Hello,

We pack radio sets for a large maker of model kits, and we need a standard-size analog servo to go in them. It takes its command from the receiver and swings an output that works a rudder, throttle or steering rod. We expect 200,000 a year. The kit maker reopens our price every year, so we are aiming at USD 2.80 each at your gate.

It drops into the usual tray: an opening of 40 x 21 mm, with fixing screws on 47 x 9.5 mm centres through rubber grommets that want 5 mm holes. Keep it within 35 mm below the mounting face, 20 mm above it, and 50 g. Our accessory arms fit a 23-tooth, 5.8 mm spline with a 2.6 mm centre screw. The lead ends in the keyed three-pin plug, 2.54 mm pitch, supply in the middle. Our label should be readable with the servo fitted.

At 4.8 V we need 0.29 N m stalled, 0.1 N m steady, and 60 degrees in 0.22 s unloaded, on no more than 0.5 A. The rod must take a steady 1.2 kg pull and travel at least 9 mm in the normal swing. Pulses of 1 to 2 ms every 20 ms mean 45 degrees each way, within 5 degrees, with 180 degrees between the end stops. Free play at the output should be 1 degree or less. The builder must be able to set the rod's bearing at neutral to within 2 degrees.

It will meet glow fuel, damp and 60 C, but not immersion. Linkages jam, so it must survive a few seconds of stall. People also tug the lead; allow 20 N.

I assume you have what any servo maker has: presswork, a toolroom, board assembly, die casting, plastics moulding, turning and gear cutting, plating, and suppliers of motors, bearings, springs and fasteners.

Regards

**Design reasoning**

The rod settles the output first. A pull of 1.2 kg is 11.8 N, and with 0.1 N m steady the rod can sit no further out than 8.5 mm. A travel of 9 mm over 45 degrees each way needs 9 / (2 sin 45), or 6.4 mm at least. I take 7.5 mm, which gives 88 mN m and 10.6 mm of travel. At stall the rod then pulls 0.29 / 0.0075 = 39 N, and that is the load case for the shaft and its bearings.

**Two hundred to one in a 20 mm case**

The tray opening is 21 mm wide, so the case is 20, and 39 long. Walls of 1.2 mm leave 17.3 mm at the motor's upper end, which takes a 17 mm can, 16 mm long. Standing up, it is 16 mm high. Lying down it would be 17 mm high and need a crown gear as well, so it stands, shaft up.

This motor runs at 9,300 rpm and stalls at 2.1 mN m and 0.48 A. Sixty degrees in 0.22 s is 45.5 rpm, so the ratio can be at most 204. Four greased stages at 0.91 each pass on 0.686 of the torque, so 0.29 N m asks for about 201. There is no room to choose: I settle on 9:44, 10:43, 10:30 and 10:32, which is 202.

Three stages would save a gear but need about 5.9 each. A 59-tooth output wheel at module 0.5 is 29.5 mm across, and the case is 17.0 mm wide inside at that height. The 32-tooth wheel, 16.7 mm over its teeth, just fits.

A pin for each gear in one row would put 34.5 mm between motor and output, and the end wheel then runs out of the case. So the gears go back and forth between two pins. The first and third gears turn on a centre pin at x = -1, the second on a short pin directly above the motor at x = -9, and the output stands at x = 9.5. The price is a small hood in the deck that carries the short pin over the motor pinion. It is open toward the first gear, which has to be slid in from the side.

**Teeth that must live through a jam**

At stall the last mesh carries 0.29 / 0.91 / 0.008 = 40 N, its own friction included. Over a 7.4 mm face at module 0.5, with a form factor of about 0.27 for ten shifted teeth, that is 40 MPa at the root. Acetal yields at about 65, but at 60 C at about 45, and a 4.6 mm face would see 64. The third mesh, with 18 N on 4.5 mm at module 0.4, sees 37. The first gear's pinion, with 6.2 N on 2.6 mm of face at module 0.3 and a form factor of about 0.34, sees 23; damp nylon yields at about 30 when hot, and a 1.6 mm face would see 38. The wider faces take 5.5 mm of height, which the tray can spare. Metal gears would end the worry, but four of them do not fit a USD 2.80 servo, so I mould the gears and give the two slow stages 25 degree flanks and coarser teeth. The second, third and output gears are unfilled acetal, which hardly swells. The first gear is nylon: it runs at 1,900 rpm against brass on one side and acetal on the other, and unlike pairs wear less. The motor pinion is hobbed brass, because its ring is only 0.36 mm thick between bore and tooth root.

The last mesh pushes the centre pin with 40 / cos 25 = 44 N near the middle of a 16.9 mm span. That is 186 N mm on a 1.5 mm pin, about 560 MPa, and the third stage adds a little. Hardened dowels carry this easily; soft wire would bend. The pin gives by about 0.1 mm in a jam, which teeth 1 mm deep can stand. At 22 mm it is cut to order.

**Output bearings and position sensing**

The output gear, its shaft, the stop tab and the spline are one moulding. It runs below on a stub of the deck and above in a bush in the lid. The rod pulls above both, so the bush sees about 1.5 times the rod force, 60 N at stall, and about 13 N more from the teeth. On 6 x 4 mm that is 3.0 MPa. A sintered bronze bush takes it and costs less than a ball bearing, so the price decides for bronze.

A potentiometer hangs under the deck in line with the output, and its flatted shaft enters a slot in the output gear. Driving it through a gear of its own would add that mesh's play to the feedback. The tab swings on the side away from the train and meets two braced stops in the upper case, 90 degrees each way.

The output disc has eight drilling dimples at 7.5 mm radius. Eight and 23 share no factor, so the rod can be set in steps of 360 / 184, about 2 degrees.

**Case and electronics**

The case is glass-filled nylon, since glow fuel attacks the cheaper ABS. It has three pieces: a middle case with the deck, an upper case with the mounting lugs, and a bottom cover. Four 2 x 28 mm screws from below hold all three. Every piece draws straight out of a two-plate mould; even the lead's opening is half in the middle case and half in the cover. The short pin ends at 41.2 mm, above the lug's top at 36.5, so the roof already has to climb over the motor. That 45 degree ramp is where the label goes, a painted aluminium plate of 9.8 x 15 mm.

Wires from board to motor and potentiometer would mean hand soldering on every servo. Instead the board lies flat beneath both, and their tags and legs solder straight into it. It stands 0.3 mm off the motor, and a foam pad presses it up onto four ledges, so the joints do not carry its weight. The motor's third tag lets it enter the board one way only. A catalogue servo chip and a four-transistor bridge do the work.

The three-core lead leaves through a sleeve moulded onto it. A collar inside the wall takes a tug before the solder does.

**Putting it together, and opening it again**

The first gear slides under the hood and both pins are pressed in. The motor, with its pinion pressed on, the potentiometer and the lead are soldered to the board in a jig, and that unit is pushed up from below until two hooks snap under the potentiometer. Two M1.6 screws hold the motor. Then come the second gear, the output gear, and the third gear last, because its wheel overlaps the output wheel. Lid, cover, screws, label and output disc follow. For service, the output disc comes off first; then four screws open the case and the slow gears lift out. The first gear stays captive behind its pin.

**Against the brief**

- Tray: met on sizes, fitting to be tested. The case is 39 x 20 mm, with 5 mm holes on 47 x 9.5. The sleeve stands 6.5 mm out of the end, so the servo has to go in tipped, lead first.
- Height: met, 34.3 mm below the mounting face and 18.6 above, over the screw head.
- Mass: about 46 g, of which the motor is 17 and the case 14. That is 4 g under the limit, but only an estimate, so the first sample has to be weighed.
- Spline, centre screw and plug: met on sizes. 23 teeth on 5.8 mm, a 2.6 mm screw, and three keyed poles at 2.54 mm with the supply in the middle.
- Label: to be tested. It has its place above the tray, but the lettering is still to be set.
- Stall torque: to be tested. 2.1 mN m x 202 x 0.686 = 0.29 N m, with nothing spare, and it rests on the gear efficiency and on a full 4.8 V at the motor, of which lead and bridge take a little.
- Steady torque: 0.1 N m is a third of stall; motor heating is to be tested.
- Speed: to be tested. 9,300 / 202 is 46 rpm, 0.22 s, which leaves about 1% for the drag of the gears. Another ratio would only trade speed against stall torque, so if either falls short, a stronger motor within 0.5 A has to be found, or you have to say which need may give.
- Current: 0.48 A in the motor leaves 20 mA for the electronics; to be tested.
- Rod travel: met, 10.6 mm against 9, and still 2 x 7.5 x sin 40 = 9.6 mm if the swing is 5 degrees short each way.
- Rod pull: 1.2 kg needs 88 mN m; to be tested with the motor's heating.
- Swing within 5 degrees: to be tested. The chip's timing parts, and the motor's sense against the potentiometer's, need checking on the first sample.
- End stops: met, 180 degrees.
- Free play: missed. The teeth give 0.5 degrees and I estimate another 1.0 from the bearings' float, 1.5 in all. Closer meshes would bind when warm or damp. So before release the bearings' share must come down to 0.4 degrees, for 0.9 in all: the output needs a lower bearing that does not swell like the nylon stub, and closer fits there and on the pins have to be worked out, at the cost of a part and tighter moulding. The model doesn't have these changes yet: it still has the nylon stub as lower bearing and the looser fits.
- Rod bearing: met, within 1 degree of any wish. There is no other neutral adjustment.
- Stall: to be tested, at 60 C above all. There is no clutch or current limit, and a crash or long hot stalls can strip the slow gears. At 60 C the last mesh sees 40 / (7.4 x 0.5 x 0.27) = 40 MPa where acetal yields at about 45, and the first gear's pinion 6.2 / (2.6 x 0.3 x 0.34) = 23 where damp nylon yields at about 30. A steady stall stays under these, with little to spare, but the sums leave out the rotor's shock as a linkage jams and the uneven load on the teeth as the pin bends. Both have to be worked out before release; if they use up the margin, the gears concerned need wider faces or a stronger material.
- Fuel, damp and 60 C: to be tested. The seams have a lip but no seal.
- Lead pull of 20 N: to be tested.
- Price: not costed. Parts, labour and moulds at 200,000 a year have to be added up against USD 2.80 before tooling. Moulded gears, one bronze bush, a motor and potentiometer soldered straight to the board, and moulds without slides serve it. Against it, the output needs its lower bearing, and gear bores and journals must hold 0.01 mm either way, and less once the fits are closer, or some servos will bind.

design.py (build123d, millimetres) builds the pieces and their assembly, and ends with product, the parts list, where each made piece names the folder of its shop programs. Its other words: bodies: what moves as one, the first standing still; joins: how the copies of a body hold; joints: a tree, each at 0 in the pose drawn; stops: copies that meet at the end of a range; couples: gears, screws, belts and cables; cables: drawn only; order: each copy with the way it comes from, and how far; show: about six seconds of the product at work; yearly: how many are made in a year; spec: the ratings, loads, sizes and flows of such a product; drives: what moves each axis; tools: tool points with their payload. Part 1 of 2:

FILE: design.py
"""Standard analog RC servo: three-piece case, four spur stages, potentiometer feedback, disc horn."""
import math
from collections import namedtuple

from build123d import *

# Case. Heights count from the underside; x runs toward the lead.
LENGTH, WIDTH, HEIGHT, CORNER = 39, 20, 45.5, 2
DRAFT, EDGE = 0.5, 0.5
WALL, LEAD_IN, BREAK = 1.2, 0.3, 0.2
PLAY, SNUG, PILOT = 0.1, 0.06, 0.03  # on each side: where mouldings only meet, where they locate each other, and round motor and potentiometer
BASE_SEAM, END_SEAM, TOP_SEAM, SEAM_BREAK = 2, 3.6, 21.8, 0.15
NOTCH_X, NOTCH_H = 15.4, 1.2  # the cover steps up at its corners, over the screw heads
NOTCH_Y = 5.6
SHUT_X, SHUT_SLANT, SHUT_STEP = 17.3, 6, 0.25  # the mould line that runs down from each lug
LUG_SPAN, LUG_TOP, LUG_T = 52, 36.5, 2.2
MOUNT_X, MOUNT_Y, MOUNT_D, MOUNT_SLOT = 47, 9.5, 5, 3.6  # standard-size servo tray, for rubber grommets
RAMP_TOP, RAMP_ANGLE = -6.8, 45
PANEL_FROM, PANEL_INSET, PANEL_H, PANEL_STEP, PANEL_CORNER = -17.7, 0.6, 0.45, 0.2, 0.9  # raised over ramp and tower
BLEND, RAMP_BLEND, PANEL_EDGE = 0.9, 1.5, 0.15  # where the tower meets the lug, at both ends of the ramp, and round the panel
PLATE_L, PLATE_W, PLATE_T, PLATE_CORNER, PLATE_SEAT, PLATE_GAP = 9.8, 15, 0.3, 0.3, 0.1, 0.35  # the gap clears the recess's upright walls
COLLAR_D, COLLAR_H = 8.6, 0.5
SCREW_X, SCREW_Y, POST_R = 17.3, 7.7, 2.1
SCREW_D, SCREW_L, SCREW_HEAD_D, SCREW_CLEAR, SCREW_PILOT = 2, 28, 3.5, 2.2, 1.7
DECK_UNDER, DECK_TOP, LIP_TOP, LIP_W = 20.6, 22, 22.8, 0.95
ROOF, RAMP_WALL, RIB, ROOT, CRADLE_H = 1.4, 1, 0.9, 0.3, 7
LEDGE_X, LEDGE_Y = (2, 9.5), 7.8  # the board's seat
TRAY_X, TRAY_Y, TRAY_LIP = 14.3, 4.4, 3  # inside corners of the bottom cover, and the top of its lip

# Gear train, 202 : 1, from the motor to the output; greased
OUTPUT_X = 9.5
Stage = namedtuple("Stage", "module angle pinion wheel pinion_shift wheel_shift pinion_addendum thinning")
# Thinned teeth and the wheels' shift together give 0.08, 0.04, 0.04 and 0.05 of backlash, for heat and damp.
STAGES = [Stage(0.3, 20, 9, 44, 0.45, -0.38, 0.9, 0.06),  # with the hobbed brass pinion
          Stage(0.3, 20, 10, 43, 0.45, -0.28, 0.9, 0.04),  # the backlash of the fast stages lets the nylon first gear swell
          Stage(0.4, 25, 10, 30, 0.2, -0.26, 1, 0.02),  # the two slow stages have stouter teeth
          Stage(0.5, 25, 10, 32, 0.2, -0.27, 1, 0.02)]
ROOT_RADIUS = 0.38  # in modules
# The gears' bores and journals are precision moulded to 0.01 either way.
PIN_D, PIN_BOSS_D, PIN_END_PLAY = 1.5, 3.6, 0.2  # each pin is shut in between two blind seats
PIN_BORE, PIN_SEAT, PIN_SOCKET = PIN_D + 0.03, PIN_D - 0.01, PIN_D  # running fit in the gears, pressed in the deck, push fit in the lid
CENTRE_PIN_Z, CENTRE_PIN_L, OUTER_PIN_Z, OUTER_PIN_L = 21.1, 22, 25.2, 16
OUTER_BOSS_D, OUTER_BOSS_FLARE = 2.7, 12  # slim at its mouth, to clear the third gear
HUB_TOP, FLOAT, PASSING = 22.4, 0.1, 0.4  # the centre pin's hub, the gap at each end of a gear, the gap between wheels
WHEEL_1, GEAR_1_H = 1, 4.3
WHEEL_2, DRUM_D, DRUM_BORE, DRUM_H, DRUM_DEPTH, GEAR_2_H = 2.6, 9, 7.2, 10.4, 9, 15.3  # wheels 2 to 4 are wide enough for a stall at 60 C
WHEEL_3, GEAR_3_H, DISH_D, DISH_DEPTH = 4.5, 12.3, (4.4, 8.4), 2.5
HOOD_D, HOOD_ROOM, HOOD_TOP, HOOD_POST, HOOD_CUT = 6.6, 24.4, 25.6, 27.2, 0.7  # the first gear slides in past the cut with 0.5 on each side
PINION_Z, PINION_H, PINION_CHAMFER, PINION_LEAD = 22.2, 1.8, 0.1, 0.2

# Output shaft and horn
BOSS_D, BOSS_TOP, STUB_D, STUB_TOP, STUB_BORE, STUB_PLAY = 6.2, 23.9, 5.4, 26.8, 3.3, 0.08  # the stub is the lower bearing; its play lets the nylon swell
WHEEL_4, WEB, RIM_BORE, SHAFT_D, CORE_D = 7.4, 2, 11.8, 7.6, 1.5
TAB_R, TAB_W, TAB_H, STOP_Y, STOP_T, STOP_BRACE, TRAVEL = 7, 2.4, 2.6, 4.3, 1.4, 3.6, 90
BUSH_BORE, BUSH_D, BUSH_L, BUSH_Z = 6, 9, 4, 40.5  # ISO 2795 bush
BUSH_RIBS, BUSH_CRUSH, CRUSH_R = 6, 0.1, 0.3  # crush ribs grip the bush, which is also shut in between lid and shaft
JOURNAL_D, JOURNAL_L = BUSH_BORE - 0.04, BUSH_L + FLOAT  # running fit over the whole bush
SPLINE_TEETH, SPLINE_D, SPLINE_ROOT, SPLINE_L, SPLINE_TOP = 23, 5.8, 5.2, 3.5, 49.7  # 23-tooth servo spline
SPLINE_TAPER, SPLINE_GRIP = 0.06, 0.01  # its draft, and how much tighter the horn is, on the radius: 25 N push it on
HORN_D, HORN_T, HORN_TOP, HORN_EDGE = 21, 2, 52.5, 0.8
HORN_HUB_D, HORN_HUB_Z, HORN_HOLE = 8.4, 46.4, 2.9
HORN_LAND = 3.6  # the screw clamps this ring on the shaft's end; a groove round it clears the gate marks
RECESS_D, RECESS_DEPTH = 5.4, 1.8
DIMPLES, DIMPLE_R, DIMPLE_D, DIMPLE_DEPTH, DIMPLE_FIRST = 8, 7.5, 1.4, 0.15, 31  # where the user drills for the rod
HORN_SCREW_D, HORN_SCREW_HEAD = 2.6, (4.9, 2.16)
HORN_SCREW_L, HORN_PILOT = 8, 2.2

# Motor, potentiometer, board
MOTOR_D, MOTOR_L, MOTOR_CAP, MOTOR_SHAFT = 17, 16, 2, 1.5
NOSE_D, NOSE_H, TAIL_D, TAIL_H = 4.6, 1.4, 4.8, 1.6  # the motor's bearing bosses
KNURL_RIDGES, KNURL_D, KNURL_W = 4, 1.58, 0.06  # the pinion's bore has the shaft's size, and only these ridges cut into it
TAG_R, TAG_W, TAG_T, TAG_L = 6.2, 1.4, 0.3, 2.2
TAG_ANGLES = (270, 90, 180)  # two brushes and the can's earth, so that the motor enters the board one way only
MOTOR_SCREW_Y, MOTOR_SCREW_D, MOTOR_SCREW_L, MOTOR_SCREW_HEAD = 5.5, 1.6, 3, (3.2, 1.3)
MOTOR_SCREW_CLEAR, MOTOR_TAP_DEPTH = 1.9, 2.5
POT_W, POT_H, POT_CORNER, POT_NOSE_D, POT_NOSE_H = 11, 6, 0.6, 4.5, 1.4
POT_SHAFT_D, POT_FLATS, POT_FLAT_Z, POT_SHAFT_TOP = 3, 1.8, 26.6, 31  # the acetal shaft gives way sideways, so the stub takes the load
POT_CRUSH, POT_RIB_PITCH, POT_RIB_L = 0.1, 1.4, 1.8  # four ribs take the play out of the shaft's flats
POT_LEG_Y, POT_LEG_PITCH, POT_LEG_W, POT_LEG_HOLE, LEG_PROUD = 5, 2.5, 0.7, 1, 1.2  # its legs stand in the board
KEY_PITCH, KEY_H, KEY_GRIP = 7, 5, 0.03  # four ribs grip the square body, which sets mid-track at neutral
HOOK_W, HOOK_T, HOOK_BARB, HOOK_RAMP, HOOK_WINDOW = 3, 0.8, 0.3, 1, 1.1  # two hooks keep it under the deck
BOARD_T, BOARD_W, BOARD_GAP, BOARD_CORNER = 0.8, 17.1, 0.25, 0.6
MOTOR_STANDOFF, TAG_HOLE = 0.3, 1.7  # the gap between motor and board takes up the motor's length
LEAD_PAD_X, LEAD_PITCH, LEAD_HOLE = 12.6, 2, 0.8
CHIP_X, CHIP_ANGLE, CHIP_PINS, CHIP_PITCH, CHIP_HOLE = 6, 135, 14, 1.27, 0.8  # ZIP-14 package, on edge across the bay
PAD_AT, PAD_W, PAD_T = (3.2, -4.7), 5, 3  # foam, squeezed by a third, keeps the board on its ledges
LINER_L, LINER_W, LINER_T, LINER_CORNER = 27.5, 14.8, 0.25, 1

# Lead
WIRE_D, SLEEVE_W, SLEEVE_H, SLEEVE_CORNER, SLEEVE_L = 1.1, 4.9, 2.7, 0.6, 6.5
SLEEVE_RIBS, SLEEVE_RIB_W, SLEEVE_BODY, SLEEVE_FLANGE, SLEEVE_RISE = (2, 2.8), 0.4, 3.5, 0.6, 0.2
SLEEVE_COLLAR, SLEEVE_ANCHOR = (0.8, 0.5), (1.2, 0.7)  # thickness and rise, outside the wall and inside, where a pull on the lead ends
SLEEVE_SQUEEZE = 0.1  # on each side, in the closed case
PLUG_L, PLUG_W, PLUG_H, PLUG_PITCH, PLUG_KEY = 14, 7.9, 2.7, 2.54, 0.7  # three-pin servo plug
PLUG_AT = (74, -7)

SLOPE, RAMP_SLOPE = math.tan(math.radians(DRAFT)), math.tan(math.radians(RAMP_ANGLE))
LUG_UNDER = LUG_TOP - LUG_T
RAMP_FOOT = RAMP_TOP - (HEIGHT - LUG_TOP) / RAMP_SLOPE
CENTRE_X = OUTPUT_X - STAGES[3].module * (STAGES[3].pinion + STAGES[3].wheel) / 2
MOTOR_X = CENTRE_X - STAGES[2].module * (STAGES[2].pinion + STAGES[2].wheel) / 2
PINION_D = STAGES[0].module * (STAGES[0].pinion + 2 * (STAGES[0].pinion_addendum + STAGES[0].pinion_shift))
GEAR_1_Z = HUB_TOP + FLOAT
GEAR_2_Z = GEAR_1_Z + WHEEL_1 + PASSING
GEAR_3_Z = GEAR_1_Z + GEAR_1_H + FLOAT
OUTPUT_Z, WHEEL_4_Z = BOSS_TOP + FLOAT, GEAR_3_Z
CATCH_Z = DECK_UNDER - POT_H - PLAY
BOARD_TOP = DECK_UNDER - MOTOR_L - MOTOR_STANDOFF
BOARD_Z = BOARD_TOP - BOARD_T
CORNERS = [(sx * SCREW_X, sy * SCREW_Y) for sx in (1, -1) for sy in (1, -1)]
MOTOR_SCREWS = [(MOTOR_X, s * MOTOR_SCREW_Y) for s in (1, -1)]
TAGS = [(MOTOR_X + TAG_R * math.cos(math.radians(a)), TAG_R * math.sin(math.radians(a))) for a in TAG_ANGLES]
POT_LEGS = [(OUTPUT_X + k * POT_LEG_PITCH, POT_LEG_Y) for k in (-1, 0, 1)]
LEAD_PADS = [(LEAD_PAD_X, k * LEAD_PITCH) for k in (-1, 0, 1)]
CHIP = Location((CHIP_X, 0), CHIP_ANGLE)
CHIP_LEGS = [((n - (CHIP_PINS - 1) / 2) * CHIP_PITCH, CHIP_PITCH if n % 2 else -CHIP_PITCH) for n in range(CHIP_PINS)]
RAMP = Plane(((RAMP_FOOT + RAMP_TOP) / 2, 0, (LUG_TOP + HEIGHT) / 2), x_dir=(1, 0, RAMP_SLOPE), z_dir=(-RAMP_SLOPE, 0, 1))
UP, DOWN = (Align.CENTER, Align.CENTER, Align.MIN), (Align.CENTER, Align.CENTER, Align.MAX)
FROM_X = (Align.MIN, Align.CENTER)


def level(z):
    return Plane.XY.offset(z)


def lean(z):
    """How far the drafted case walls have leaned in at height z."""
    return (z - BASE_SEAM) * SLOPE


def ramp_x(z, above=0):
    """Where a face parallel to the ramp, so far above it, passes height z."""
    return RAMP_FOOT + (z - LUG_TOP) / RAMP_SLOPE - above / math.sin(math.radians(RAMP_ANGLE))


def edges_at(part, z):
    return part.edges().filter_by(lambda e: abs(e.bounding_box().min.Z - z) < 1e-3 and e.bounding_box().size.Z < 1e-3)


def rims_at(part, z, *diameters):
    return edges_at(part, z).filter_by(GeomType.CIRCLE).filter_by(lambda e: any(abs(2 * e.radius - d) < 0.02 for d in diameters))


def side_view(*corners, blended=()):
    with BuildSketch(Plane.XZ) as view:
        Polygon(*corners, *blended, align=None)
        if blended:
            fillet([view.vertices().sort_by_distance((*corner, 0))[0] for corner in blended], RAMP_BLEND)
    return view.sketch


def room_outline(z, inset=0):
    """The inside of the case at height z, round the four screw posts."""
    wall, post = WALL + lean(z) + inset, POST_R + lean(z) + inset
    with BuildSketch(level(z)) as room:
        Rectangle(LENGTH - 2 * wall, WIDTH - 2 * wall)
        with GridLocations(2 * (SCREW_X + CORNER), 2 * (SCREW_Y + CORNER), 2, 2):
            RectangleRounded(2 * (CORNER + post), 2 * (CORNER + post), post, mode=Mode.SUBTRACT)
        fillet(room.vertices().filter_by(lambda v: abs(v.X) > LENGTH / 2 - wall - 0.01 or abs(v.Y) > WIDTH / 2 - wall - 0.01), 0.4)
    return room.sketch


def tower_outline(z, inset=0, start=-SHUT_X):
    """The gear tower in plan: as wide as the case, half round about the output."""
    radius = WIDTH / 2 - lean(z) - inset
    with BuildSketch(level(z)) as tower:
        with BuildLine():
            Polyline((OUTPUT_X, radius), (start, radius), (start, -radius), (OUTPUT_X, -radius))
            ThreePointArc((OUTPUT_X, -radius), (OUTPUT_X + radius, 0), (OUTPUT_X, radius))
        make_face()
        fillet(tower.vertices().group_by(Axis.X)[0], PANEL_CORNER)
    return tower.sketch


def gear_outline(stage, wheel, z):
    """Involute teeth of a stage's pinion or wheel. On +x a pinion has a tooth, and a wheel a gap."""
    module = stage.module
    teeth, shift, addendum = (stage.wheel, stage.wheel_shift, 1) if wheel else (stage.pinion, stage.pinion_shift, stage.pinion_addendum)
    pressure, pitch = math.radians(stage.angle), module * teeth / 2
    base, root, tip = pitch * math.cos(pressure), pitch - module * (1.25 - shift), pitch + module * (addendum + shift)
    thickness = module * (math.pi / 2 + 2 * shift * math.tan(pressure)) - stage.thinning / 2

    def flank(radius, side):
        roll = math.acos(min(base / radius, 1))
        angle = thickness / (2 * pitch) + math.tan(pressure) - pressure - math.tan(roll) + roll
        return radius * math.cos(angle), side * radius * math.sin(angle)

    start = base if base - root > module / 3 else root
    with BuildSketch() as tooth:
        with BuildLine():
            for side in (1, -1):
                Line((0, 0), flank(start, side))
                ThreePointArc(flank(start, side), flank((start + tip) / 2, side), flank(tip, side))
            ThreePointArc(flank(tip, 1), (tip, 0), flank(tip, -1))
        make_face()
    with BuildSketch(level(z)) as gear:
        Circle(root)
        with PolarLocations(0, teeth, 180 / teeth if wheel else 0):
            add(tooth.sketch)
        fillet(gear.vertices().filter_by(lambda v: math.hypot(v.X, v.Y) < root + 1e-3), ROOT_RADIUS * module)
    return gear.sketch


def spline_outline(z, grow=0):
    """The serrations that the output shaft and the horn share."""
    step = 360 / SPLINE_TEETH
    corners = [Vector(d / 2 + grow, 0).rotate(Axis.Z, step * (k + at)) for k in range(SPLINE_TEETH)
               for d, at in ((SPLINE_ROOT, -0.39), (SPLINE_D, -0.12), (SPLINE_D, 0.12), (SPLINE_ROOT, 0.39))]
    with BuildSketch(level(z)) as spline:
        Polygon(*corners, align=None)
    return spline.sketch


def sleeve_outline(x, grow=0):
    with BuildSketch(Plane.YZ.offset(x)) as section:
        RectangleRounded(SLEEVE_W + 2 * grow, SLEEVE_H + 2 * grow, SLEEVE_CORNER + grow)
    return section.sketch


def wire_way(x):
    with BuildSketch(Plane.YZ.offset(x)) as way:
        RectangleRounded(3 * WIRE_D, WIRE_D, WIRE_D / 2 - PLAY)
    return way.sketch


def sleeve_window():
    """The opening for the lead sleeve, half in the middle case and half in the cover."""
    with BuildPart() as window:
        with BuildSketch(Plane.YZ.offset(LENGTH / 2 - 2 * WALL)):
            with Locations((0, END_SEAM)):
                RectangleRounded(SLEEVE_W - 2 * SLEEVE_SQUEEZE, SLEEVE_H - 2 * SLEEVE_SQUEEZE, SLEEVE_CORNER - SLEEVE_SQUEEZE)
        extrude(amount=LENGTH)
    return window.part


def screw_pilot(depth):
    """A drafted hole with a lead-in, upward from z = 0, in which a screw forms its thread."""
    with BuildPart() as pilot:
        Cone(SCREW_PILOT / 2, SCREW_PILOT / 2 - depth * SLOPE, depth, align=UP)
        Cone(SCREW_CLEAR / 2, SCREW_PILOT / 2 - PLAY, 2 * LEAD_IN, align=UP)
    return pilot.part


def flank_outline():
    """The upper case from the side, less its end walls."""
    foot = SHUT_X - (LUG_UNDER - TOP_SEAM) * math.tan(math.radians(SHUT_SLANT))
    half = [(foot, TOP_SEAM), (SHUT_X, LUG_UNDER), (LUG_SPAN, LUG_UNDER), (LUG_SPAN, HEIGHT)]
    return side_view(*half, *[(-x, z) for x, z in reversed(half)])


def tower():
    """Ramp and tower up to their shoulder."""
    top = HEIGHT - PANEL_STEP
    with BuildPart() as body:
        extrude(tower_outline(LUG_UNDER, start=-LENGTH / 2), top - LUG_UNDER, taper=DRAFT)
        extrude(side_view((ramp_x(LUG_UNDER), LUG_UNDER), (LENGTH, LUG_UNDER), (LENGTH, top), blended=[(ramp_x(top), top)]), WIDTH, both=True, mode=Mode.INTERSECT)
        fillet(body.edges().filter_by(lambda e: e.bounding_box().max.Z > top - EDGE and e.bounding_box().size.Y < WIDTH / 2
                                      or e.geom_type == GeomType.CIRCLE and e.center().Z > LUG_TOP), EDGE)
    return body.part


def tower_blend():
    """The fillet at the tower's foot; it runs out into the side walls."""
    radius = WIDTH / 2 - lean(LUG_TOP + BLEND) - 0.01
    with BuildPart() as blend:
        with BuildSketch(Plane.XZ.shift_origin((OUTPUT_X, 0, LUG_TOP))):
            Polygon((radius - WALL, -EDGE), (radius + 2 * BLEND, -EDGE), (radius + BLEND, -0.01), (radius + BLEND, BLEND), (radius - WALL, BLEND), align=None)
            with Locations((radius + BLEND, BLEND - 0.01)):
                Circle(BLEND, mode=Mode.SUBTRACT)
        revolve(axis=Axis((OUTPUT_X, 0, 0), (0, 0, 1)))
        with BuildSketch(level(LUG_UNDER)):
            with Locations((OUTPUT_X, 0)):
                Rectangle(LENGTH, WIDTH - 2 * lean(LUG_UNDER) - 0.04, align=FROM_X)
        extrude(amount=HEIGHT - LUG_UNDER, taper=DRAFT, mode=Mode.INTERSECT)
    return blend.part


def top_panel():
    """The low panel that frames the nameplate and runs on over the tower."""
    foot = LUG_TOP + PANEL_H
    with BuildPart() as panel:
        extrude(tower_outline(LUG_TOP - WALL, PANEL_INSET, PANEL_FROM), HEIGHT - LUG_UNDER, taper=DRAFT)
        extrude(side_view((-LENGTH, foot), (-LENGTH, TOP_SEAM), (LENGTH, TOP_SEAM), (LENGTH, HEIGHT), blended=[(ramp_x(z, PANEL_H), z) for z in (HEIGHT, foot)]),
                WIDTH, both=True, mode=Mode.INTERSECT)
        fillet(Shell(panel.faces().filter_by(lambda f: f.normal_at().Z > 0.5)).edges().filter_by(
            lambda e: abs(e.center().Y) > WIDTH / 4 or not PANEL_FROM + EDGE < e.center().X < OUTPUT_X), PANEL_EDGE)
    return panel.part


def gear_room():
    """The hollow of the upper case, with its pin bosses, bearing boss and stops."""
    low, high, under = LUG_TOP - ROOF, HEIGHT - ROOF, PLATE_SEAT - RAMP_WALL
    stop_z = WHEEL_4_Z + WHEEL_4 + PASSING
    with BuildPart() as room:
        extrude(tower_outline(TOP_SEAM, WALL), high - TOP_SEAM, taper=DRAFT)
        extrude(side_view((ramp_x(low, under), low), (LENGTH, low), (LENGTH, high), (ramp_x(high, under), high)), WIDTH, both=True, mode=Mode.INTERSECT)
        loft([room_outline(TOP_SEAM), room_outline(low)], ruled=True)
        for x, d, z, flare in ((MOTOR_X, OUTER_BOSS_D, GEAR_2_Z + GEAR_2_H + FLOAT, OUTER_BOSS_FLARE), (CENTRE_X, PIN_BOSS_D, GEAR_3_Z + GEAR_3_H + FLOAT, DRAFT),
                               (OUTPUT_X, BUSH_D + 2 * (WALL + SNUG), BUSH_Z, DRAFT)):
            with Locations((x, 0, z)):
                Cone(d / 2, d / 2 + (HEIGHT - z) * math.tan(math.radians(flare)), HEIGHT - z, align=UP, mode=Mode.SUBTRACT)
        with BuildSketch(level(BUSH_Z + LEAD_IN)):  # ribs steady the centre pin's boss
            with Locations((CENTRE_X, 0)):
                Rectangle(RIB, WIDTH)
                Rectangle(OUTPUT_X - CENTRE_X - BUSH_D / 2, RIB, align=FROM_X)
        extrude(amount=HEIGHT - BUSH_Z, taper=-DRAFT, mode=Mode.SUBTRACT)
        with BuildSketch(level(stop_z)):  # the two end stops, each with a brace behind it
            with Locations((OUTPUT_X - TAB_W / 2 - 0.005, STOP_Y)):
                Rectangle(STOP_T, WIDTH / 2, align=(Align.MAX, Align.MIN))
                Rectangle(STOP_BRACE, RIB, align=(Align.MAX, Align.MIN))
            mirror(about=Plane.XZ)
        extrude(amount=HEIGHT - stop_z, taper=-DRAFT, mode=Mode.SUBTRACT)
    return room.part


def make_upper_case():
    with BuildPart() as case:
        # side walls and lugs
        with BuildSketch(level(TOP_SEAM)):
            RectangleRounded(LUG_SPAN + 2 * (LUG_TOP - TOP_SEAM) * SLOPE, WIDTH - 2 * lean(TOP_SEAM), CORNER)
        extrude(amount=LUG_TOP - TOP_SEAM, taper=DRAFT)
        fillet(edges_at(case, LUG_TOP), EDGE)
        extrude(flank_outline(), WIDTH, both=True, mode=Mode.INTERSECT)
        # end walls, drafted the other way since they lie under the lugs
        with BuildSketch(level(TOP_SEAM)):
            RectangleRounded(LENGTH - 2 * lean(TOP_SEAM), WIDTH - 2 * (lean(TOP_SEAM) + SHUT_STEP), CORNER)
        extrude(amount=LUG_UNDER - TOP_SEAM, taper=-DRAFT)
        add(tower())
        add(tower_blend())
        add(top_panel())
        with Locations((OUTPUT_X, 0, HEIGHT)):
            Cone(COLLAR_D / 2, COLLAR_D / 2 - LEAD_IN, COLLAR_H, align=UP)
        # recess for the nameplate
        with BuildSketch(RAMP.offset(PLATE_SEAT)):
            RectangleRounded(PLATE_L + 2 * PLATE_GAP, PLATE_W + 2 * PLATE_GAP, PLATE_CORNER)
        extrude(amount=LUG_T, dir=(0, 0, 1), mode=Mode.SUBTRACT)
        # mounting holes, open to the ends
        with BuildSketch(level(LUG_UNDER)):
            with GridLocations(MOUNT_X, MOUNT_Y, 2, 2):
                Circle(MOUNT_D / 2)
            with GridLocations(MOUNT_X + MOUNT_D, MOUNT_Y, 2, 2):
                Rectangle(MOUNT_D, MOUNT_SLOT)
        extrude(amount=LUG_T, mode=Mode.SUBTRACT)
        add(gear_room(), mode=Mode.SUBTRACT)
        # bush seat, shaft opening, pin sockets and screw pilots
        with BuildSketch(level(BUSH_Z)):
            with Locations((OUTPUT_X, 0)):
                Circle(BUSH_D / 2 + SNUG)
                with PolarLocations((BUSH_D - BUSH_CRUSH) / 2 + CRUSH_R, BUSH_RIBS):
                    Circle(CRUSH_R, mode=Mode.SUBTRACT)
        extrude(amount=BUSH_L, mode=Mode.SUBTRACT)
        with Locations((OUTPUT_X, 0, BUSH_Z)):
            Cone(BUSH_D / 2 + LEAD_IN, BUSH_D / 2 - BREAK, 1, align=UP, mode=Mode.SUBTRACT)
            Cylinder(BUSH_BORE / 2 + BREAK, HEIGHT, align=UP, mode=Mode.SUBTRACT)
        for x, mouth, end in ((MOTOR_X, GEAR_2_Z + GEAR_2_H, OUTER_PIN_Z + OUTER_PIN_L), (CENTRE_X, GEAR_3_Z + GEAR_3_H, CENTRE_PIN_Z + CENTRE_PIN_L)):
            with Locations(Location((x, 0, mouth + FLOAT), (180, 0, 0))):
                CounterSinkHole(PIN_SOCKET / 2, PIN_D / 2 + BREAK, end + PIN_END_PLAY - mouth - FLOAT, 60)
        with Locations(*[(x, y, TOP_SEAM) for x, y in CORNERS]):
            add(screw_pilot(LUG_TOP - ROOF - TOP_SEAM), mode=Mode.SUBTRACT)
    return case.part


def pinion_room():
    """The pilot for the motor's nose and the room for its pinion, open toward the first gear."""
    with BuildPart() as room:
        with BuildSketch(level(DECK_UNDER)):
            with Locations((MOTOR_X, 0)):
                Circle(NOSE_D / 2 + PILOT)
            with Locations((MOTOR_X + HOOD_CUT, 0)):
                Rectangle(HOOD_D / 2 - HOOD_CUT + LEAD_IN, HOOD_D + LEAD_IN, align=FROM_X)
        extrude(amount=HOOD_ROOM - DECK_UNDER, taper=DRAFT)
    return room.part


def hook_windows():
    """The openings in the deck over the two barbs, and the room from there down to each barb's catch."""
    arm, taper = POT_W / 2 + SNUG, (DECK_TOP - CATCH_Z) * SLOPE
    with BuildPart() as windows:
        with BuildSketch(level(CATCH_Z)):
            with Locations((OUTPUT_X, 0)), GridLocations(2 * arm - HOOK_WINDOW, 0, 2, 1):
                Rectangle(HOOK_WINDOW, HOOK_W + 2 * (PLAY + taper))
        extrude(amount=DECK_TOP - CATCH_Z, taper=-DRAFT)
    return windows.part


def pot_holder():
    """Under the deck: four ribs from the side walls that clock the potentiometer, and two hooks that snap under it."""
    side, arm, tip = POT_W / 2, POT_W / 2 + SNUG, CATCH_Z - LEAD_IN - HOOK_RAMP
    with BuildPart() as holder:
        with BuildSketch(Plane.XZ.shift_origin((OUTPUT_X, 0, 0))):
            Polygon((arm, DECK_UNDER), (arm, CATCH_Z), (side - HOOK_BARB, CATCH_Z), (side - HOOK_BARB + 0.01, CATCH_Z - LEAD_IN), (arm + PLAY, tip),
                    (arm + HOOK_T - 0.02, tip), (arm + HOOK_T + PLAY, DECK_UNDER), align=None)
            mirror(about=Plane.YZ)
        extrude(amount=HOOK_W, both=True)
        with BuildSketch(level(tip)):
            Rectangle(2 * LENGTH, HOOK_W)
        extrude(amount=DECK_UNDER - tip, taper=-DRAFT, mode=Mode.INTERSECT)
        with BuildSketch(level(DECK_UNDER - KEY_H)):
            with Locations((OUTPUT_X, 0)), GridLocations(KEY_PITCH, WIDTH, 2, 2):
                SlotOverall(WIDTH - POT_W + 2 * (KEY_GRIP - KEY_H * SLOPE), RIB, rotation=90)
        extrude(amount=KEY_H, taper=-DRAFT)
        with BuildSketch(Plane.YZ.shift_origin((0, 0, DECK_UNDER - KEY_H)).offset(OUTPUT_X)):  # the ribs' lead-in
            Trapezoid(POT_W + 2 * EDGE, 3 * EDGE, 60, align=(Align.CENTER, Align.MIN))
        extrude(amount=KEY_PITCH / 2 + RIB, both=True, mode=Mode.SUBTRACT)
    return holder.part


def motor_room():
    """The hollow of the middle case: electronics bay, motor cradle, board ledges, potentiometer holder, and the passages up through the deck."""
    cradle = MOTOR_D / 2 + PILOT  # it locates the motor toward the first gear, where the pilot is open
    with BuildPart() as room:
        loft([room_outline(BASE_SEAM), room_outline(DECK_UNDER)], ruled=True)
        fillet(edges_at(room, DECK_UNDER), ROOT)
        with BuildSketch(level(DECK_UNDER)):
            with Locations((MOTOR_X + cradle / 2, 0)):
                Rectangle(cradle, WIDTH, align=FROM_X)
            with Locations((MOTOR_X - WALL, 0)):
                Circle(cradle + 2 * WALL - 0.1, mode=Mode.INTERSECT)
            with Locations((MOTOR_X, 0)):
                Circle(cradle, mode=Mode.SUBTRACT)
        extrude(amount=-CRADLE_H, taper=DRAFT, mode=Mode.SUBTRACT)
        chamfer(rims_at(room, DECK_UNDER - CRADLE_H, 2 * (cradle + CRADLE_H * SLOPE)), LEAD_IN)
        with BuildSketch(level(BOARD_TOP)):
            with Locations(*[(x, s * (LEDGE_Y + WALL)) for x in LEDGE_X for s in (1, -1)]):
                Rectangle(RIB, 2 * WALL)
        extrude(amount=DECK_UNDER - BOARD_TOP, taper=-DRAFT, mode=Mode.SUBTRACT)
        add(pot_holder(), mode=Mode.SUBTRACT)
        add(hook_windows())
        add(pinion_room())
        with Locations((OUTPUT_X, 0, DECK_UNDER)):
            Cone(POT_NOSE_D / 2 + SNUG, POT_NOSE_D / 2 + PILOT, POT_NOSE_H + BREAK, align=UP)
            Cone(STUB_BORE / 2 + (STUB_TOP - DECK_UNDER) * SLOPE, STUB_BORE / 2, STUB_TOP - DECK_UNDER, align=UP)
        for x, d in ((MOTOR_X, NOSE_D), (OUTPUT_X, POT_NOSE_D)):
            with Locations((x, 0, DECK_UNDER)):
                Cone(d / 2 + LEAD_IN, d / 2, LEAD_IN, align=UP)
        with Locations((OUTPUT_X, 0, DECK_UNDER + POT_NOSE_H + BREAK)):
            Cone(STUB_BORE / 2 + EDGE, STUB_BORE / 2, EDGE, align=UP)
        with Locations(*[(x, y, DECK_UNDER) for x, y in MOTOR_SCREWS]):
            Cylinder(MOTOR_SCREW_CLEAR / 2, DECK_TOP - DECK_UNDER, align=UP)
    return room.part


def make_middle_case():
    waist = (END_SEAM + TOP_SEAM) / 2
    with BuildPart() as case:
        with BuildSketch(level(BASE_SEAM)):
            RectangleRounded(LENGTH, WIDTH, CORNER)
        extrude(amount=TOP_SEAM - BASE_SEAM, taper=DRAFT)
        chamfer(edges_at(case, TOP_SEAM), SEAM_BREAK)
        # the lip that locates the upper case, and the deck inside it
        extrude(room_outline(TOP_SEAM, SNUG), LIP_TOP - TOP_SEAM)
        chamfer(edges_at(case, LIP_TOP), LEAD_IN)
        extrude(room_outline(DECK_TOP, SNUG + LIP_W), LIP_TOP - DECK_TOP, mode=Mode.SUBTRACT)
        with BuildSketch(level(DECK_TOP)):
            with Locations((OUTPUT_X, 0)):
                Rectangle(RIB, WIDTH - 4 * WALL + LEAD_IN)
        extrude(amount=LIP_TOP - DECK_TOP - LEAD_IN)
        # hood over the motor pinion, hub for the centre pin, stub for the output gear
        for x, d, top in ((MOTOR_X, HOOD_D, HOOD_TOP), (MOTOR_X, PIN_BOSS_D, HOOD_POST), (CENTRE_X, PIN_BOSS_D, HUB_TOP), (OUTPUT_X, BOSS_D, BOSS_TOP)):
            with Locations((x, 0, DECK_TOP)):
                Cone(d / 2 + (top - DECK_TOP) * SLOPE, d / 2, top - DECK_TOP, align=UP)
        with Locations((OUTPUT_X, 0, BOSS_TOP)):
            Cylinder(STUB_D / 2, STUB_TOP - BOSS_TOP, align=UP)
        chamfer(rims_at(case, STUB_TOP, STUB_D), LEAD_IN)
        fillet(edges_at(case, HOOD_TOP), ROOT)
        add(motor_room(), mode=Mode.SUBTRACT)
        for x, mouth, floor in ((MOTOR_X, HOOD_POST, OUTER_PIN_Z), (CENTRE_X, HUB_TOP, CENTRE_PIN_Z)):
            with Locations((x, 0, mouth)):
                CounterSinkHole(PIN_SEAT / 2, PIN_D / 2 + BREAK, mouth - floor, 90)
        # stepped lower seam, sleeve window, and screw holes cored from both ends
        with Locations(*[(s * (NOTCH_X + LENGTH / 4), 0, END_SEAM) for s in (1, -1)]):
            Box(LENGTH / 2, 2 * WIDTH, END_SEAM, align=DOWN, mode=Mode.SUBTRACT)
        with Locations(*[(s * NOTCH_X, 0, END_SEAM) for s in (1, -1)]):
            Box(2 * RIB, WIDTH - 2 * WALL + PLAY, END_SEAM, align=DOWN, mode=Mode.SUBTRACT)
        add(sleeve_window(), mode=Mode.SUBTRACT)
        with Locations(*[Location((x, y, waist), (turn, 0, 0)) for x, y in CORNERS for turn in (0, 180)]):
            Cone(SCREW_CLEAR / 2, SCREW_CLEAR / 2 + (TOP_SEAM - waist) * SLOPE, TOP_SEAM - waist, align=UP, mode=Mode.SUBTRACT)
    return case.part


def make_bottom_cover():
    lip = WIDTH / 2 - WALL - PLAY
    with BuildPart() as cover:
        with BuildSketch(level(END_SEAM)):
            RectangleRounded(LENGTH, WIDTH, CORNER)
        extrude(amount=-END_SEAM, taper=DRAFT)
        # notches for the screw heads
        with BuildSketch():
            with GridLocations(2 * NOTCH_X + WIDTH, 2 * NOTCH_Y + WIDTH, 2, 2):
                RectangleRounded(WIDTH, WIDTH, POST_R)
        extrude(amount=NOTCH_H, mode=Mode.SUBTRACT)
        outside = lambda e: abs(e.center().Y) > WIDTH / 2 - CORNER / 2 or abs(e.center().X) > LENGTH / 2 - CORNER / 2
        fillet([*edges_at(cover, 0).filter_by(outside), *edges_at(cover, NOTCH_H).filter_by(outside)], LEAD_IN)
        # the side walls step in to a lip, which enters the middle case; the cover seats at its ends, where the screws are
        with BuildSketch(Plane.YZ):
            Polygon((lip, BASE_SEAM - PLAY), (WIDTH, BASE_SEAM - PLAY), (WIDTH, END_SEAM), (lip - LEAD_IN, END_SEAM), (lip - LEAD_IN + 0.01, TRAY_LIP),
                    (lip, TRAY_LIP - LEAD_IN), align=None)
            mirror(about=Plane.YZ)
        extrude(amount=NOTCH_X + PLAY, both=True, mode=Mode.SUBTRACT)
        with Locations((0, 0, TRAY_LIP)):  # the lip stays clear of the board
            Box(2 * TRAY_X, WIDTH, END_SEAM, align=UP, mode=Mode.SUBTRACT)
        with BuildSketch(level(WALL)) as tray:
            Rectangle(2 * TRAY_X, 2 * (lip - LIP_W))
            Rectangle(LENGTH - 2 * WALL, 2 * TRAY_Y)
            fillet(tray.vertices(), EDGE)
        extrude(amount=END_SEAM - WALL, mode=Mode.SUBTRACT)
        fillet(cover.faces().filter_by(Axis.Z).sort_by_distance((0, 0, WALL))[0].edges(), ROOT)
        add(sleeve_window(), mode=Mode.SUBTRACT)
        with Locations(*[(x, y, END_SEAM) for x, y in CORNERS]):
            Hole(SCREW_CLEAR / 2)
    return cover.part


def make_nameplate():
    with BuildPart() as plate:
        with BuildSketch():
            RectangleRounded(PLATE_L, PLATE_W, PLATE_CORNER)
        extrude(amount=PLATE_T)
    return plate.part


def make_pinion():
    tip = PINION_D / 2
    with BuildPart() as pinion:
        extrude(gear_outline(STAGES[0], False, 0), PINION_H)
        Hole(MOTOR_SHAFT / 2)
        chamfer(rims_at(pinion, 0, MOTOR_SHAFT), PINION_CHAMFER)
        with BuildSketch(Plane.XZ):  # the teeth's ends lead into the first gear
            Polygon((tip - PINION_LEAD, PINION_H), (tip + PINION_LEAD, PINION_H - 2 * PINION_LEAD), (tip + PINION_LEAD, PINION_H), align=None)
        revolve(axis=Axis.Z, mode=Mode.SUBTRACT)
    return pinion.part


def make_first_gear():
    with BuildPart() as gear:
        extrude(gear_outline(STAGES[0], True, 0), WHEEL_1)
        extrude(gear_outline(STAGES[1], False, WHEEL_1), GEAR_1_H - WHEEL_1)
        Hole(PIN_BORE / 2)
        chamfer(rims_at(gear, GEAR_1_H, PIN_BORE), BREAK)
    return gear.part


def make_second_gear():
    """Its drum covers the hood over the motor pinion; inside it, a hub lengthens the bore toward the wheel."""
    hub = HOOD_POST + FLOAT - GEAR_2_Z
    with BuildPart() as gear:
        extrude(gear_outline(STAGES[1], True, 0), WHEEL_2)
        Cone(DRUM_D / 2, DRUM_D / 2 - DRUM_H * SLOPE, DRUM_H, align=UP)
        fillet([*edges_at(gear, DRUM_H), *rims_at(gear, WHEEL_2, DRUM_D - 2 * WHEEL_2 * SLOPE)], ROOT)
        extrude(gear_outline(STAGES[2], False, DRUM_H), GEAR_2_H - DRUM_H)
        Cone(DRUM_BORE / 2, DRUM_BORE / 2 - DRUM_DEPTH * SLOPE, DRUM_DEPTH, align=UP, mode=Mode.SUBTRACT)
        with Locations((0, 0, hub)):
            Cone(PIN_BOSS_D / 2, PIN_BOSS_D / 2 + (DRUM_DEPTH - hub) * SLOPE, DRUM_DEPTH - hub, align=UP)
        fillet(edges_at(gear, DRUM_DEPTH), ROOT)
        Hole(PIN_BORE / 2)
        chamfer(rims_at(gear, hub, PIN_BORE), BREAK)
    return gear.part


def make_third_gear():
    with BuildPart() as gear:
        extrude(gear_outline(STAGES[3], False, 0), GEAR_3_H - WHEEL_3)
        extrude(gear_outline(STAGES[2], True, GEAR_3_H - WHEEL_3), WHEEL_3)
        with BuildSketch(level(GEAR_3_H)):
            Circle(DISH_D[1] / 2)
            Circle(DISH_D[0] / 2, mode=Mode.SUBTRACT)
        extrude(amount=-DISH_DEPTH, taper=10, mode=Mode.SUBTRACT)
        fillet(edges_at(gear, GEAR_3_H - DISH_DEPTH), ROOT)
        Hole(PIN_BORE / 2)
        chamfer(rims_at(gear, 0, PIN_BORE), BREAK)
    return gear.part


def make_output_gear():
    """Wheel, stop tab, journal and spline in one; it stands on its skirt at z = 0."""
    wheel, shoulder, top = WHEEL_4_Z - OUTPUT_Z, BUSH_Z - FLOAT - OUTPUT_Z, SPLINE_TOP - OUTPUT_Z
    face, slot_top = wheel + WHEEL_4, POT_SHAFT_TOP + PASSING - OUTPUT_Z
    with BuildPart() as gear:
        extrude(gear_outline(STAGES[3], True, wheel), WHEEL_4)
        for z, way in ((wheel, 1), (face, -1)):
            with BuildSketch(level(z)):
                Circle(RIM_BORE / 2)
            extrude(amount=way * (WHEEL_4 - WEB) / 2, taper=5, mode=Mode.SUBTRACT)
        web = wheel + WHEEL_4 / 2
        with BuildSketch(level(web)):
            Circle(SHAFT_D / 2)
        extrude(amount=shoulder - web, taper=DRAFT)
        with Locations((0, 0, web)):
            Cone(SHAFT_D / 2 - web * SLOPE, SHAFT_D / 2, web, align=DOWN)
        fillet([*edges_at(gear, web - WEB / 2), *edges_at(gear, web + WEB / 2)], ROOT)
        with BuildSketch(level(web)):  # the tab that meets the end stops
            Rectangle(TAB_R, TAB_W, align=FROM_X)
        extrude(amount=face + TAB_H - web, taper=DRAFT)
        with Locations((0, 0, shoulder)):
            Cylinder(JOURNAL_D / 2, JOURNAL_L, align=UP)
        with Locations((0, 0, shoulder + JOURNAL_L)):
            Cone(JOURNAL_D / 2, SPLINE_D / 2 + 0.02, top - SPLINE_L - shoulder - JOURNAL_L, align=UP)
        loft([spline_outline(top - SPLINE_L), spline_outline(top, -SPLINE_TAPER)], ruled=True)
        with BuildSketch(Plane.XZ):  # lead-in for bush and horn
            Polygon((SPLINE_ROOT / 2 - 0.1, top), (SPLINE_D / 2 + 0.1, top - 0.5), (SPLINE_D / 2 + 0.1, top), align=None)
        revolve(axis=Axis.Z, mode=Mode.SUBTRACT)
        # below: the bore that runs on the deck's stub, the slot for the potentiometer shaft, and a core hole
        with Locations(Location((0, 0, 0), (180, 0, 0))):
            CounterSinkHole((STUB_D + STUB_PLAY) / 2, STUB_D / 2 + BREAK, STUB_TOP + LEAD_IN - OUTPUT_Z, 60)
            Hole(CORE_D / 2, shoulder)
        with BuildSketch():
            Circle(POT_SHAFT_D / 2 + PLAY)
            Rectangle(POT_SHAFT_D + 1, POT_FLATS + 2 * SNUG, mode=Mode.INTERSECT)
        extrude(amount=slot_top, mode=Mode.SUBTRACT)
        with BuildSketch(level(slot_top)):
            with GridLocations(POT_RIB_PITCH, POT_FLATS - POT_CRUSH + 2 * CRUSH_R, 2, 2):
                Circle(CRUSH_R)
        extrude(amount=-POT_RIB_L)
        with Locations((0, 0, top)):
            CounterSinkHole(HORN_PILOT / 2, HORN_SCREW_D / 2 + 0.1, HORN_SCREW_L, 60)
    return gear.part


def make_horn():
    """It stands on its hub at z = 0."""
    top, shaft_end = HORN_TOP - HORN_HUB_Z, SPLINE_TOP - HORN_HUB_Z
    with BuildPart() as horn:
        with BuildSketch(level(top - HORN_T)):
            Circle(HORN_D / 2)
        extrude(amount=HORN_T, taper=2)
        fillet(edges_at(horn, top), HORN_EDGE)
        Cone(HORN_HUB_D / 2 - 0.1, HORN_HUB_D / 2, top - HORN_T, align=UP)
        fillet(rims_at(horn, top - HORN_T, HORN_HUB_D), EDGE)
        loft([spline_outline(shaft_end - SPLINE_L, -SPLINE_GRIP), spline_outline(shaft_end, -SPLINE_GRIP - SPLINE_TAPER)], ruled=True, mode=Mode.SUBTRACT)
        with BuildSketch(level(shaft_end)):
            Circle(SPLINE_ROOT / 2 - PLAY)
            Circle(HORN_LAND / 2, mode=Mode.SUBTRACT)
        extrude(amount=BREAK, mode=Mode.SUBTRACT)
        Cone(SPLINE_D / 2 + 0.1, SPLINE_ROOT / 2 - 0.1, 0.5, align=UP, mode=Mode.SUBTRACT)
        with Locations((0, 0, top)):
            CounterBoreHole(HORN_HOLE / 2, RECESS_D / 2, RECESS_DEPTH)
            with PolarLocations(DIMPLE_R, DIMPLES, DIMPLE_FIRST):
                Cone(DIMPLE_D / 8, DIMPLE_D / 2, DIMPLE_DEPTH, align=DOWN, mode=Mode.SUBTRACT)
        fillet(rims_at(horn, top, RECESS_D), LEAD_IN)
    return horn.part


def make_lead_sleeve():
    """Moulded onto the lead. Along x, from the outer face of the case wall."""
    with BuildPart() as sleeve:
        extrude(sleeve_outline(-WALL - PLAY), WALL + PLAY + SLEEVE_L)
        for x, (thickness, rise) in ((-WALL - PLAY - SLEEVE_ANCHOR[0], SLEEVE_ANCHOR), (PLAY, SLEEVE_COLLAR)):  # on both sides of the wall
            extrude(sleeve_outline(x, rise), thickness)
        for x in SLEEVE_RIBS:
            extrude(sleeve_outline(x - SLEEVE_RIB_W / 2, SLEEVE_RISE), SLEEVE_RIB_W)
        extrude(sleeve_outline(SLEEVE_BODY, SLEEVE_RISE / 2), SLEEVE_L - SLEEVE_BODY)
        extrude(sleeve_outline(SLEEVE_L - SLEEVE_FLANGE, 2 * SLEEVE_RISE), SLEEVE_FLANGE)
        extrude(wire_way(0), 2 * SLEEVE_L, both=True, mode=Mode.SUBTRACT)
    return sleeve.part


def board_outline():
    """It keeps clear of the cover's corner blocks; a tongue reaches the motor's earth tag."""
    with BuildSketch() as outline:
        Rectangle(2 * (TRAY_X - BOARD_GAP), BOARD_W)
        with Locations((MOTOR_X - MOTOR_D / 2, 0)):
            Rectangle(MOTOR_D, 2 * (TRAY_Y - BOARD_GAP), align=FROM_X)
        fillet(outline.vertices(), BOARD_CORNER)
        with Locations((MOTOR_X, 0)):
            Circle(TAIL_D / 2 + PLAY, mode=Mode.SUBTRACT)
    return outline.sketch


def make_board():
    with BuildPart() as board:
        extrude(board_outline(), BOARD_T)
        for places, d in ((TAGS, TAG_HOLE), (POT_LEGS, POT_LEG_HOLE), (LEAD_PADS, LEAD_HOLE)):
            with Locations(*places):
                Hole(d / 2)
        with Locations(CHIP), Locations(*CHIP_LEGS):
            Hole(CHIP_HOLE / 2)
    return board.part


def make_liner():
    with BuildPart() as liner:
        with BuildSketch():
            RectangleRounded(LINER_L, LINER_W, LINER_CORNER)
        extrude(amount=LINER_T)
    return liner.part


def make_board_pad():
    with BuildPart() as pad:
        with BuildSketch():
            RectangleRounded(PAD_W, PAD_W, LINER_CORNER)
        extrude(amount=PAD_T)
    return pad.part


# Bought parts

def make_motor_can():
    with BuildPart() as can:
        Cylinder(MOTOR_D / 2, MOTOR_L - MOTOR_CAP, align=DOWN)
        fillet(edges_at(can, 0), 0.8)
        Cylinder(MOTOR_D / 2 - 0.2, MOTOR_L, align=DOWN)
        Cylinder(NOSE_D / 2, NOSE_H, align=UP)
        with Locations((0, 0, -MOTOR_L)):
            Cylinder(TAIL_D / 2, TAIL_H, align=DOWN)
            with Locations(*[Rot(Z=angle) * Pos(TAG_R, 0) for angle in TAG_ANGLES]):
                Box(TAG_T, TAG_W, TAG_L, align=DOWN)
        chamfer([*edges_at(can, NOSE_H), *rims_at(can, -MOTOR_L - TAIL_H, TAIL_D)], LEAD_IN)
        with GridLocations(0, 2 * MOTOR_SCREW_Y, 1, 2):
            Hole(MOTOR_SCREW_D / 2, MOTOR_TAP_DEPTH)
        with Locations((0, 0, NOSE_H)):
            Hole(MOTOR_SHAFT / 2 + 0.02, NOSE_H + MOTOR_L + FLOAT)
    return can.part


def make_motor_shaft():
    with BuildPart() as shaft:
        with Locations((0, 0, -MOTOR_L)):
            Cylinder(MOTOR_SHAFT / 2, MOTOR_L + PINION_Z + PINION_H - DECK_UNDER, align=UP)
        chamfer(shaft.edges().filter_by(GeomType.CIRCLE), 0.15)
        with BuildSketch(level(PINION_Z - DECK_UNDER)):
            with PolarLocations(0, KNURL_RIDGES):
                Rectangle(KNURL_D, KNURL_W, align=FROM_X)
            Circle(KNURL_D / 2, mode=Mode.INTERSECT)
        extrude(amount=PINION_H - LEAD_IN)
    return shaft.part


def make_pot_body():
    with BuildPart() as pot:
        with BuildSketch():
            RectangleRounded(POT_W, POT_W, POT_CORNER)
        extrude(amount=-POT_H)
        Cylinder(POT_NOSE_D / 2, POT_NOSE_H, align=UP)
        chamfer([*pot.faces().filter_by(Axis.Z).sort_by(Axis.Z)[1].outer_wire().edges(), *edges_at(pot, POT_NOSE_H)], BREAK)
        with Locations((0, POT_LEG_Y, -POT_H)), GridLocations(POT_LEG_PITCH, 0, 3, 1):
            Box(POT_LEG_W, TAG_T, DECK_UNDER - POT_H - BOARD_Z + LEG_PROUD, align=DOWN)
        with Locations((0, 0, POT_NOSE_H)):
            Hole(POT_SHAFT_D / 2 + 0.02, POT_NOSE_H + POT_H - 1 + FLOAT)
    return pot.part


def make_pot_shaft():
    with BuildPart() as shaft:
        with Locations((0, 0, 1 - POT_H)):
            Cylinder(POT_SHAFT_D / 2, POT_H - 1 + POT_SHAFT_TOP - DECK_UNDER, align=UP)
        with Locations(*[(0, s * (POT_FLATS + POT_SHAFT_D) / 2, POT_FLAT_Z - DECK_UNDER) for s in (1, -1)]):
            Box(POT_SHAFT_D, POT_SHAFT_D, POT_H, align=UP, mode=Mode.SUBTRACT)
        chamfer(edges_at(shaft, POT_SHAFT_TOP - DECK_UNDER), LEAD_IN)
    return shaft.part


def make_plug_housing():
    """The wires enter at y = 0; two bevelled edges key it in the receiver."""
    with BuildPart() as plug:
        Box(PLUG_W, PLUG_L, PLUG_H, align=(Align.CENTER, Align.MAX, Align.MIN))
        chamfer(edges_at(plug, PLUG_H).filter_by(Axis.Y), PLUG_KEY)
        with Locations((0, 0, PLUG_H / 2)), GridLocations(PLUG_PITCH, 0, 3, 1):
            Box(1.7, PLUG_L - 1, 1.7, align=(Align.CENTER, Align.MAX, Align.CENTER), mode=Mode.SUBTRACT)
            Box(1, 2 * PLUG_L, 1, mode=Mode.SUBTRACT)
            with Locations((0, 5 - PLUG_L, 0)):
                Box(1.2, 3, PLUG_H, align=UP, mode=Mode.SUBTRACT)
    return plug.part


def make_plug_contact():
    with BuildPart() as contact:
        with Locations((0, -1, PLUG_H / 2)):
            Box(1.7, PLUG_L - 2, 1.7, align=(Align.CENTER, Align.MAX, Align.CENTER))
            Box(1.3, 2 * PLUG_L, 1.3, mode=Mode.SUBTRACT)
    return contact.part


def make_pin(length):
    with BuildPart() as pin:
        Cylinder(PIN_D / 2, length, align=UP)
        chamfer(pin.edges().filter_by(GeomType.CIRCLE), 0.15)
    return pin.part

def make_bush():
    with BuildPart() as bush:
        Cylinder(BUSH_D / 2, BUSH_L, align=UP)
        Hole(BUSH_BORE / 2)
        chamfer(bush.edges().filter_by(GeomType.CIRCLE), 0.2)
    return bush.part


def make_screw(d, length, head_d, head_h, pointed=True):
    """A cross-recessed pan head screw; a pointed one forms its own thread."""
    end, point = (0.1 * d, 0.8 * d) if pointed else (0.38 * d, 0.12 * d)
    with BuildPart() as screw:
        with BuildSketch(Plane.XZ):
            with BuildLine():
                Polyline((0, head_h), (0, -length), (end, -length), (d / 2, point - length), (d / 2, 0), (head_d / 2, 0), (head_d / 2, 0.45 * head_h))
                EllipticalCenterArc((0, 0.45 * head_h), head_d / 2, 0.55 * head_h, start_angle=0, arc_size=90)
            make_face()
        revolve(axis=Axis.Z)
        for plane in (Plane.XZ, Plane.YZ):
            with BuildSketch(plane):
                Polygon((-0.3 * head_d, head_h), (-0.08 * head_d, 0.25 * head_h), (0.08 * head_d, 0.25 * head_h), (0.3 * head_d, head_h), align=None)
            extrude(amount=0.06 * head_d, both=True, mode=Mode.SUBTRACT)
    return screw.part


def lead_wire(k):
    """One of the lead's three wires, from its pad under the board, through the sleeve and over to the plug."""
    out, under = LENGTH / 2 + SLEEVE_L, BOARD_Z - WIRE_D / 2 - PLAY
    # middle of the ribbon, and the way across it
    arch = [((out + 2, 1, 7.2), (0, 1, 0)), ((29.4, 1.8, 11.4), (-0.3, 1, 0.1)), ((33.8, 2, 16.3), (-0.5, 1, 0.4)), ((38, 2, 20.7), (-0.4, 1, 0.5)),
            ((45, 1.5, 23.4), (0, 1, 0.3)), ((51.2, -1, 21.8), (0.4, 1, 0.7)), ((57, -2.5, 19.8), (0.4, 1, 0.3)), ((61.8, -4.4, 17.2), (0.8, 0.7, -0.4)),
            ((64, -10.5, 14), (0.7, 0.4, -0.6)), ((65, -22, 9), (1, 0.1, -0.2)), ((66, -33, 5), (1, 0.3, 0)), ((72.5, -41, 2.4), (0.1, 1, 0)),
            ((79, -35, 1), (-1, 0.2, 0)), ((76.5, -22, 0.8), (-1, -0.2, 0))]
    points = [Vector(at) + Vector(across).normalized() * k * WIRE_D for at, across in arch]
    start, end = Vector(out, k * WIRE_D, END_SEAM), Vector(PLUG_AT[0] - k * PLUG_PITCH, PLUG_AT[1], PLUG_H / 2)
    ways = [(b - a).normalized() for a, b in zip([start, *points], [*points[1:], end])]
    inside = [(LEAD_PAD_X, k * LEAD_PITCH, under), (TRAY_X - BOARD_GAP, k * 1.7, under), (LENGTH / 2 - WALL - SLEEVE_ANCHOR[0], k * WIRE_D, END_SEAM), tuple(start)]
    aims = [(1, 0, 0), (1, -0.3 * k, 0.15), (1, 0, 0), (1, 0, 0)]
    return [["case", list(at), list(way)] for at, way in [*zip(inside, aims), *zip(points, ways), (end, (0, 1, 0)), (end + Vector(0, 2, 0), (0, 1, 0))]]


if __name__ == "__main__":
    case_screw = make_screw(SCREW_D, SCREW_L, SCREW_HEAD_D, NOTCH_H)
    motor_screw = make_screw(MOTOR_SCREW_D, MOTOR_SCREW_L, *MOTOR_SCREW_HEAD, pointed=False)
    contact = make_plug_contact()
    assembly = Compound(children=[
        Location() * make_middle_case(),  # Middle case-1
        Location() * make_upper_case(),  # Upper case-1
        Location() * make_bottom_cover(),  # Bottom cover-1
        RAMP.offset(PLATE_SEAT).location * make_nameplate(),  # Nameplate-1
        *[Location((x, y, NOTCH_H), (180, 0, 0)) * case_screw for x, y in CORNERS],  # Case screw
        Location((MOTOR_X, 0, DECK_UNDER)) * make_motor_can(),  # Motor can-1
        Location((MOTOR_X, 0, DECK_UNDER)) * make_motor_shaft(),  # Motor shaft-1
        *[Location((x, y, DECK_TOP)) * motor_screw for x, y in MOTOR_SCREWS],  # Motor screw
        Location((MOTOR_X, 0, PINION_Z)) * make_pinion(),  # Motor pinion-1
        Location((CENTRE_X, 0, CENTRE_PIN_Z)) * make_pin(CENTRE_PIN_L),  # Centre pin-1
        Location((MOTOR_X, 0, OUTER_PIN_Z)) * make_pin(OUTER_PIN_L),  # Outer pin-1
        Location((CENTRE_X, 0, GEAR_1_Z)) * make_first_gear(),  # First gear-1
        Location((MOTOR_X, 0, GEAR_2_Z)) * make_second_gear(),  # Second gear-1
        Location((CENTRE_X, 0, GEAR_3_Z)) * make_third_gear(),  # Third gear-1
        Location((OUTPUT_X, 0, OUTPUT_Z)) * make_output_gear(),  # Output gear-1
        Location((OUTPUT_X, 0, BUSH_Z)) * make_bush(),  # Output bush-1
        Location((OUTPUT_X, 0, HORN_HUB_Z)) * make_horn(),  # Horn-1
        Location((OUTPUT_X, 0, HORN_TOP - RECESS_DEPTH)) * make_screw(HORN_SCREW_D, HORN_SCREW_L, *HORN_SCREW_HEAD),  # Horn screw-1
        Location((OUTPUT_X, 0, DECK_UNDER)) * make_pot_body(),  # Potentiometer-1
        Location((OUTPUT_X, 0, DECK_UNDER)) * make_pot_shaft(),  # Potentiometer shaft-1
        Location((0, 0, BOARD_Z)) * make_board(),  # Amplifier board-1
        Location((0, 0, WALL)) * make_liner(),  # Insulating pad-1
        Location((*PAD_AT, WALL + LINER_T)) * make_board_pad(),  # Board pad-1
        Location((LENGTH / 2, 0, END_SEAM)) * make_lead_sleeve(),  # Lead sleeve-1
        Location(PLUG_AT, 180) * make_plug_housing(),  # Plug-1
        *[Location((PLUG_AT[0] + k * PLUG_PITCH, PLUG_AT[1]), 180) * contact for k in (-1, 0, 1)],  # Plug contact
    ])

CASE, BLACK = "PA6-GF30", "#22272a plastic"  # nylon bears model fuel and gear grease
GEAR = "acetal (POM)"  # unfilled and greased; it does not swell, so the close fits hold
MOTOR = "brushed DC motor 17 x 16, 4.8 V, 9300 rpm, stall 2.1 mN m at 0.48 A, knurled shaft 1.5, two M1.6 holes, earth tag"
POT = "servo potentiometer 11 mm square, 5k linear, 270 deg, flatted acetal shaft 3, long legs for a board"
PLUG = "DC power plug with signal pin for RC receivers, 3 poles, 2.54 mm, keyed, 6 V 3 A"
ABOVE, BELOW = [0, 0, 1], [0, 0, -1]
RATIOS = [-stage.wheel / stage.pinion for stage in STAGES]

product = {
    "name": "Standard analog RC servo",
    "yearly": 200000,
    "pieces": {
        "Upper case": {"folder": "upper_case", "material": CASE, "finish": BLACK},
        "Middle case": {"folder": "middle_case", "material": CASE, "finish": BLACK},
        "Bottom cover": {"folder": "bottom_cover", "material": CASE, "finish": BLACK},
        "Nameplate": {"folder": "nameplate", "material": "aluminium 1050-H14", "finish": "#261a08 paint"},
        "Motor pinion": {"folder": "motor_pinion", "material": "brass C360", "finish": "brass"},
        "First gear": {"folder": "first_gear", "material": "PA6", "finish": "#e6e2d2 plastic"},
        "Second gear": {"folder": "second_gear", "material": GEAR, "finish": "white plastic"},
        "Third gear": {"folder": "third_gear", "material": GEAR, "finish": "white plastic"},
        "Output gear": {"folder": "output_gear", "material": GEAR, "finish": "white plastic"},
        "Horn": {"folder": "horn", "material": "acetal (POM)", "finish": "#f0f0e4 plastic"},
        "Lead sleeve": {"folder": "lead_sleeve", "material": "TPU", "finish": "black rubber"},
        "Amplifier board": {"folder": "amplifier_board", "material": "FR4", "finish": "green plastic"},
        "Insulating pad": {"folder": "insulating_pad", "material": "PET", "finish": "white plastic"},
        "Board pad": {"folder": "board_pad", "material": "foam", "finish": "black rubber"},
        "Motor can": {"bought": MOTOR, "material": "steel", "finish": "zinc steel", "grams": 16.7,
                      "threads": [{"male": False, "d": MOTOR_SCREW_D, "pitch": 0.35, "from": [0, y, 0], "to": [0, y, -MOTOR_TAP_DEPTH]} for _, y in MOTOR_SCREWS]},
        "Motor shaft": {"bought": MOTOR, "material": "steel", "finish": "steel", "grams": 0.28},
        "Potentiometer": {"bought": POT, "material": "PBT-GF30", "finish": "black plastic", "grams": 1.3},
        "Potentiometer shaft": {"bought": POT, "material": "acetal (POM)", "finish": "black plastic", "grams": 0.14},
        "Plug": {"bought": PLUG, "material": "PA6", "finish": "black plastic", "grams": 0.3},
        "Plug contact": {"bought": PLUG, "material": "brass", "finish": "gold", "grams": 0.08},
        "Centre pin": {"bought": f"hardened dowel pin 1.5 m6 x {CENTRE_PIN_L}, steel, cut to order, length within 0.1", "material": "hardened steel, 60 HRC", "finish": "ground steel", "grams": 0.3},
        "Outer pin": {"bought": f"hardened dowel pin 1.5 m6 x {OUTER_PIN_L}, steel, ISO 8734, length within 0.1", "material": "hardened steel, 60 HRC", "finish": "ground steel", "grams": 0.22},
        "Output bush": {"bought": "sintered bronze bush 6 x 9 x 4", "material": "sintered bronze SINT-A50, oil-soaked", "finish": "bronze", "grams": 0.95},
        "Horn screw": {"bought": f"TAPPING {HORN_SCREW_D}x{HORN_SCREW_L}", "material": "steel", "finish": "brass"},
        "Motor screw": {"bought": f"ISO7045 M{MOTOR_SCREW_D}x{MOTOR_SCREW_L}"},
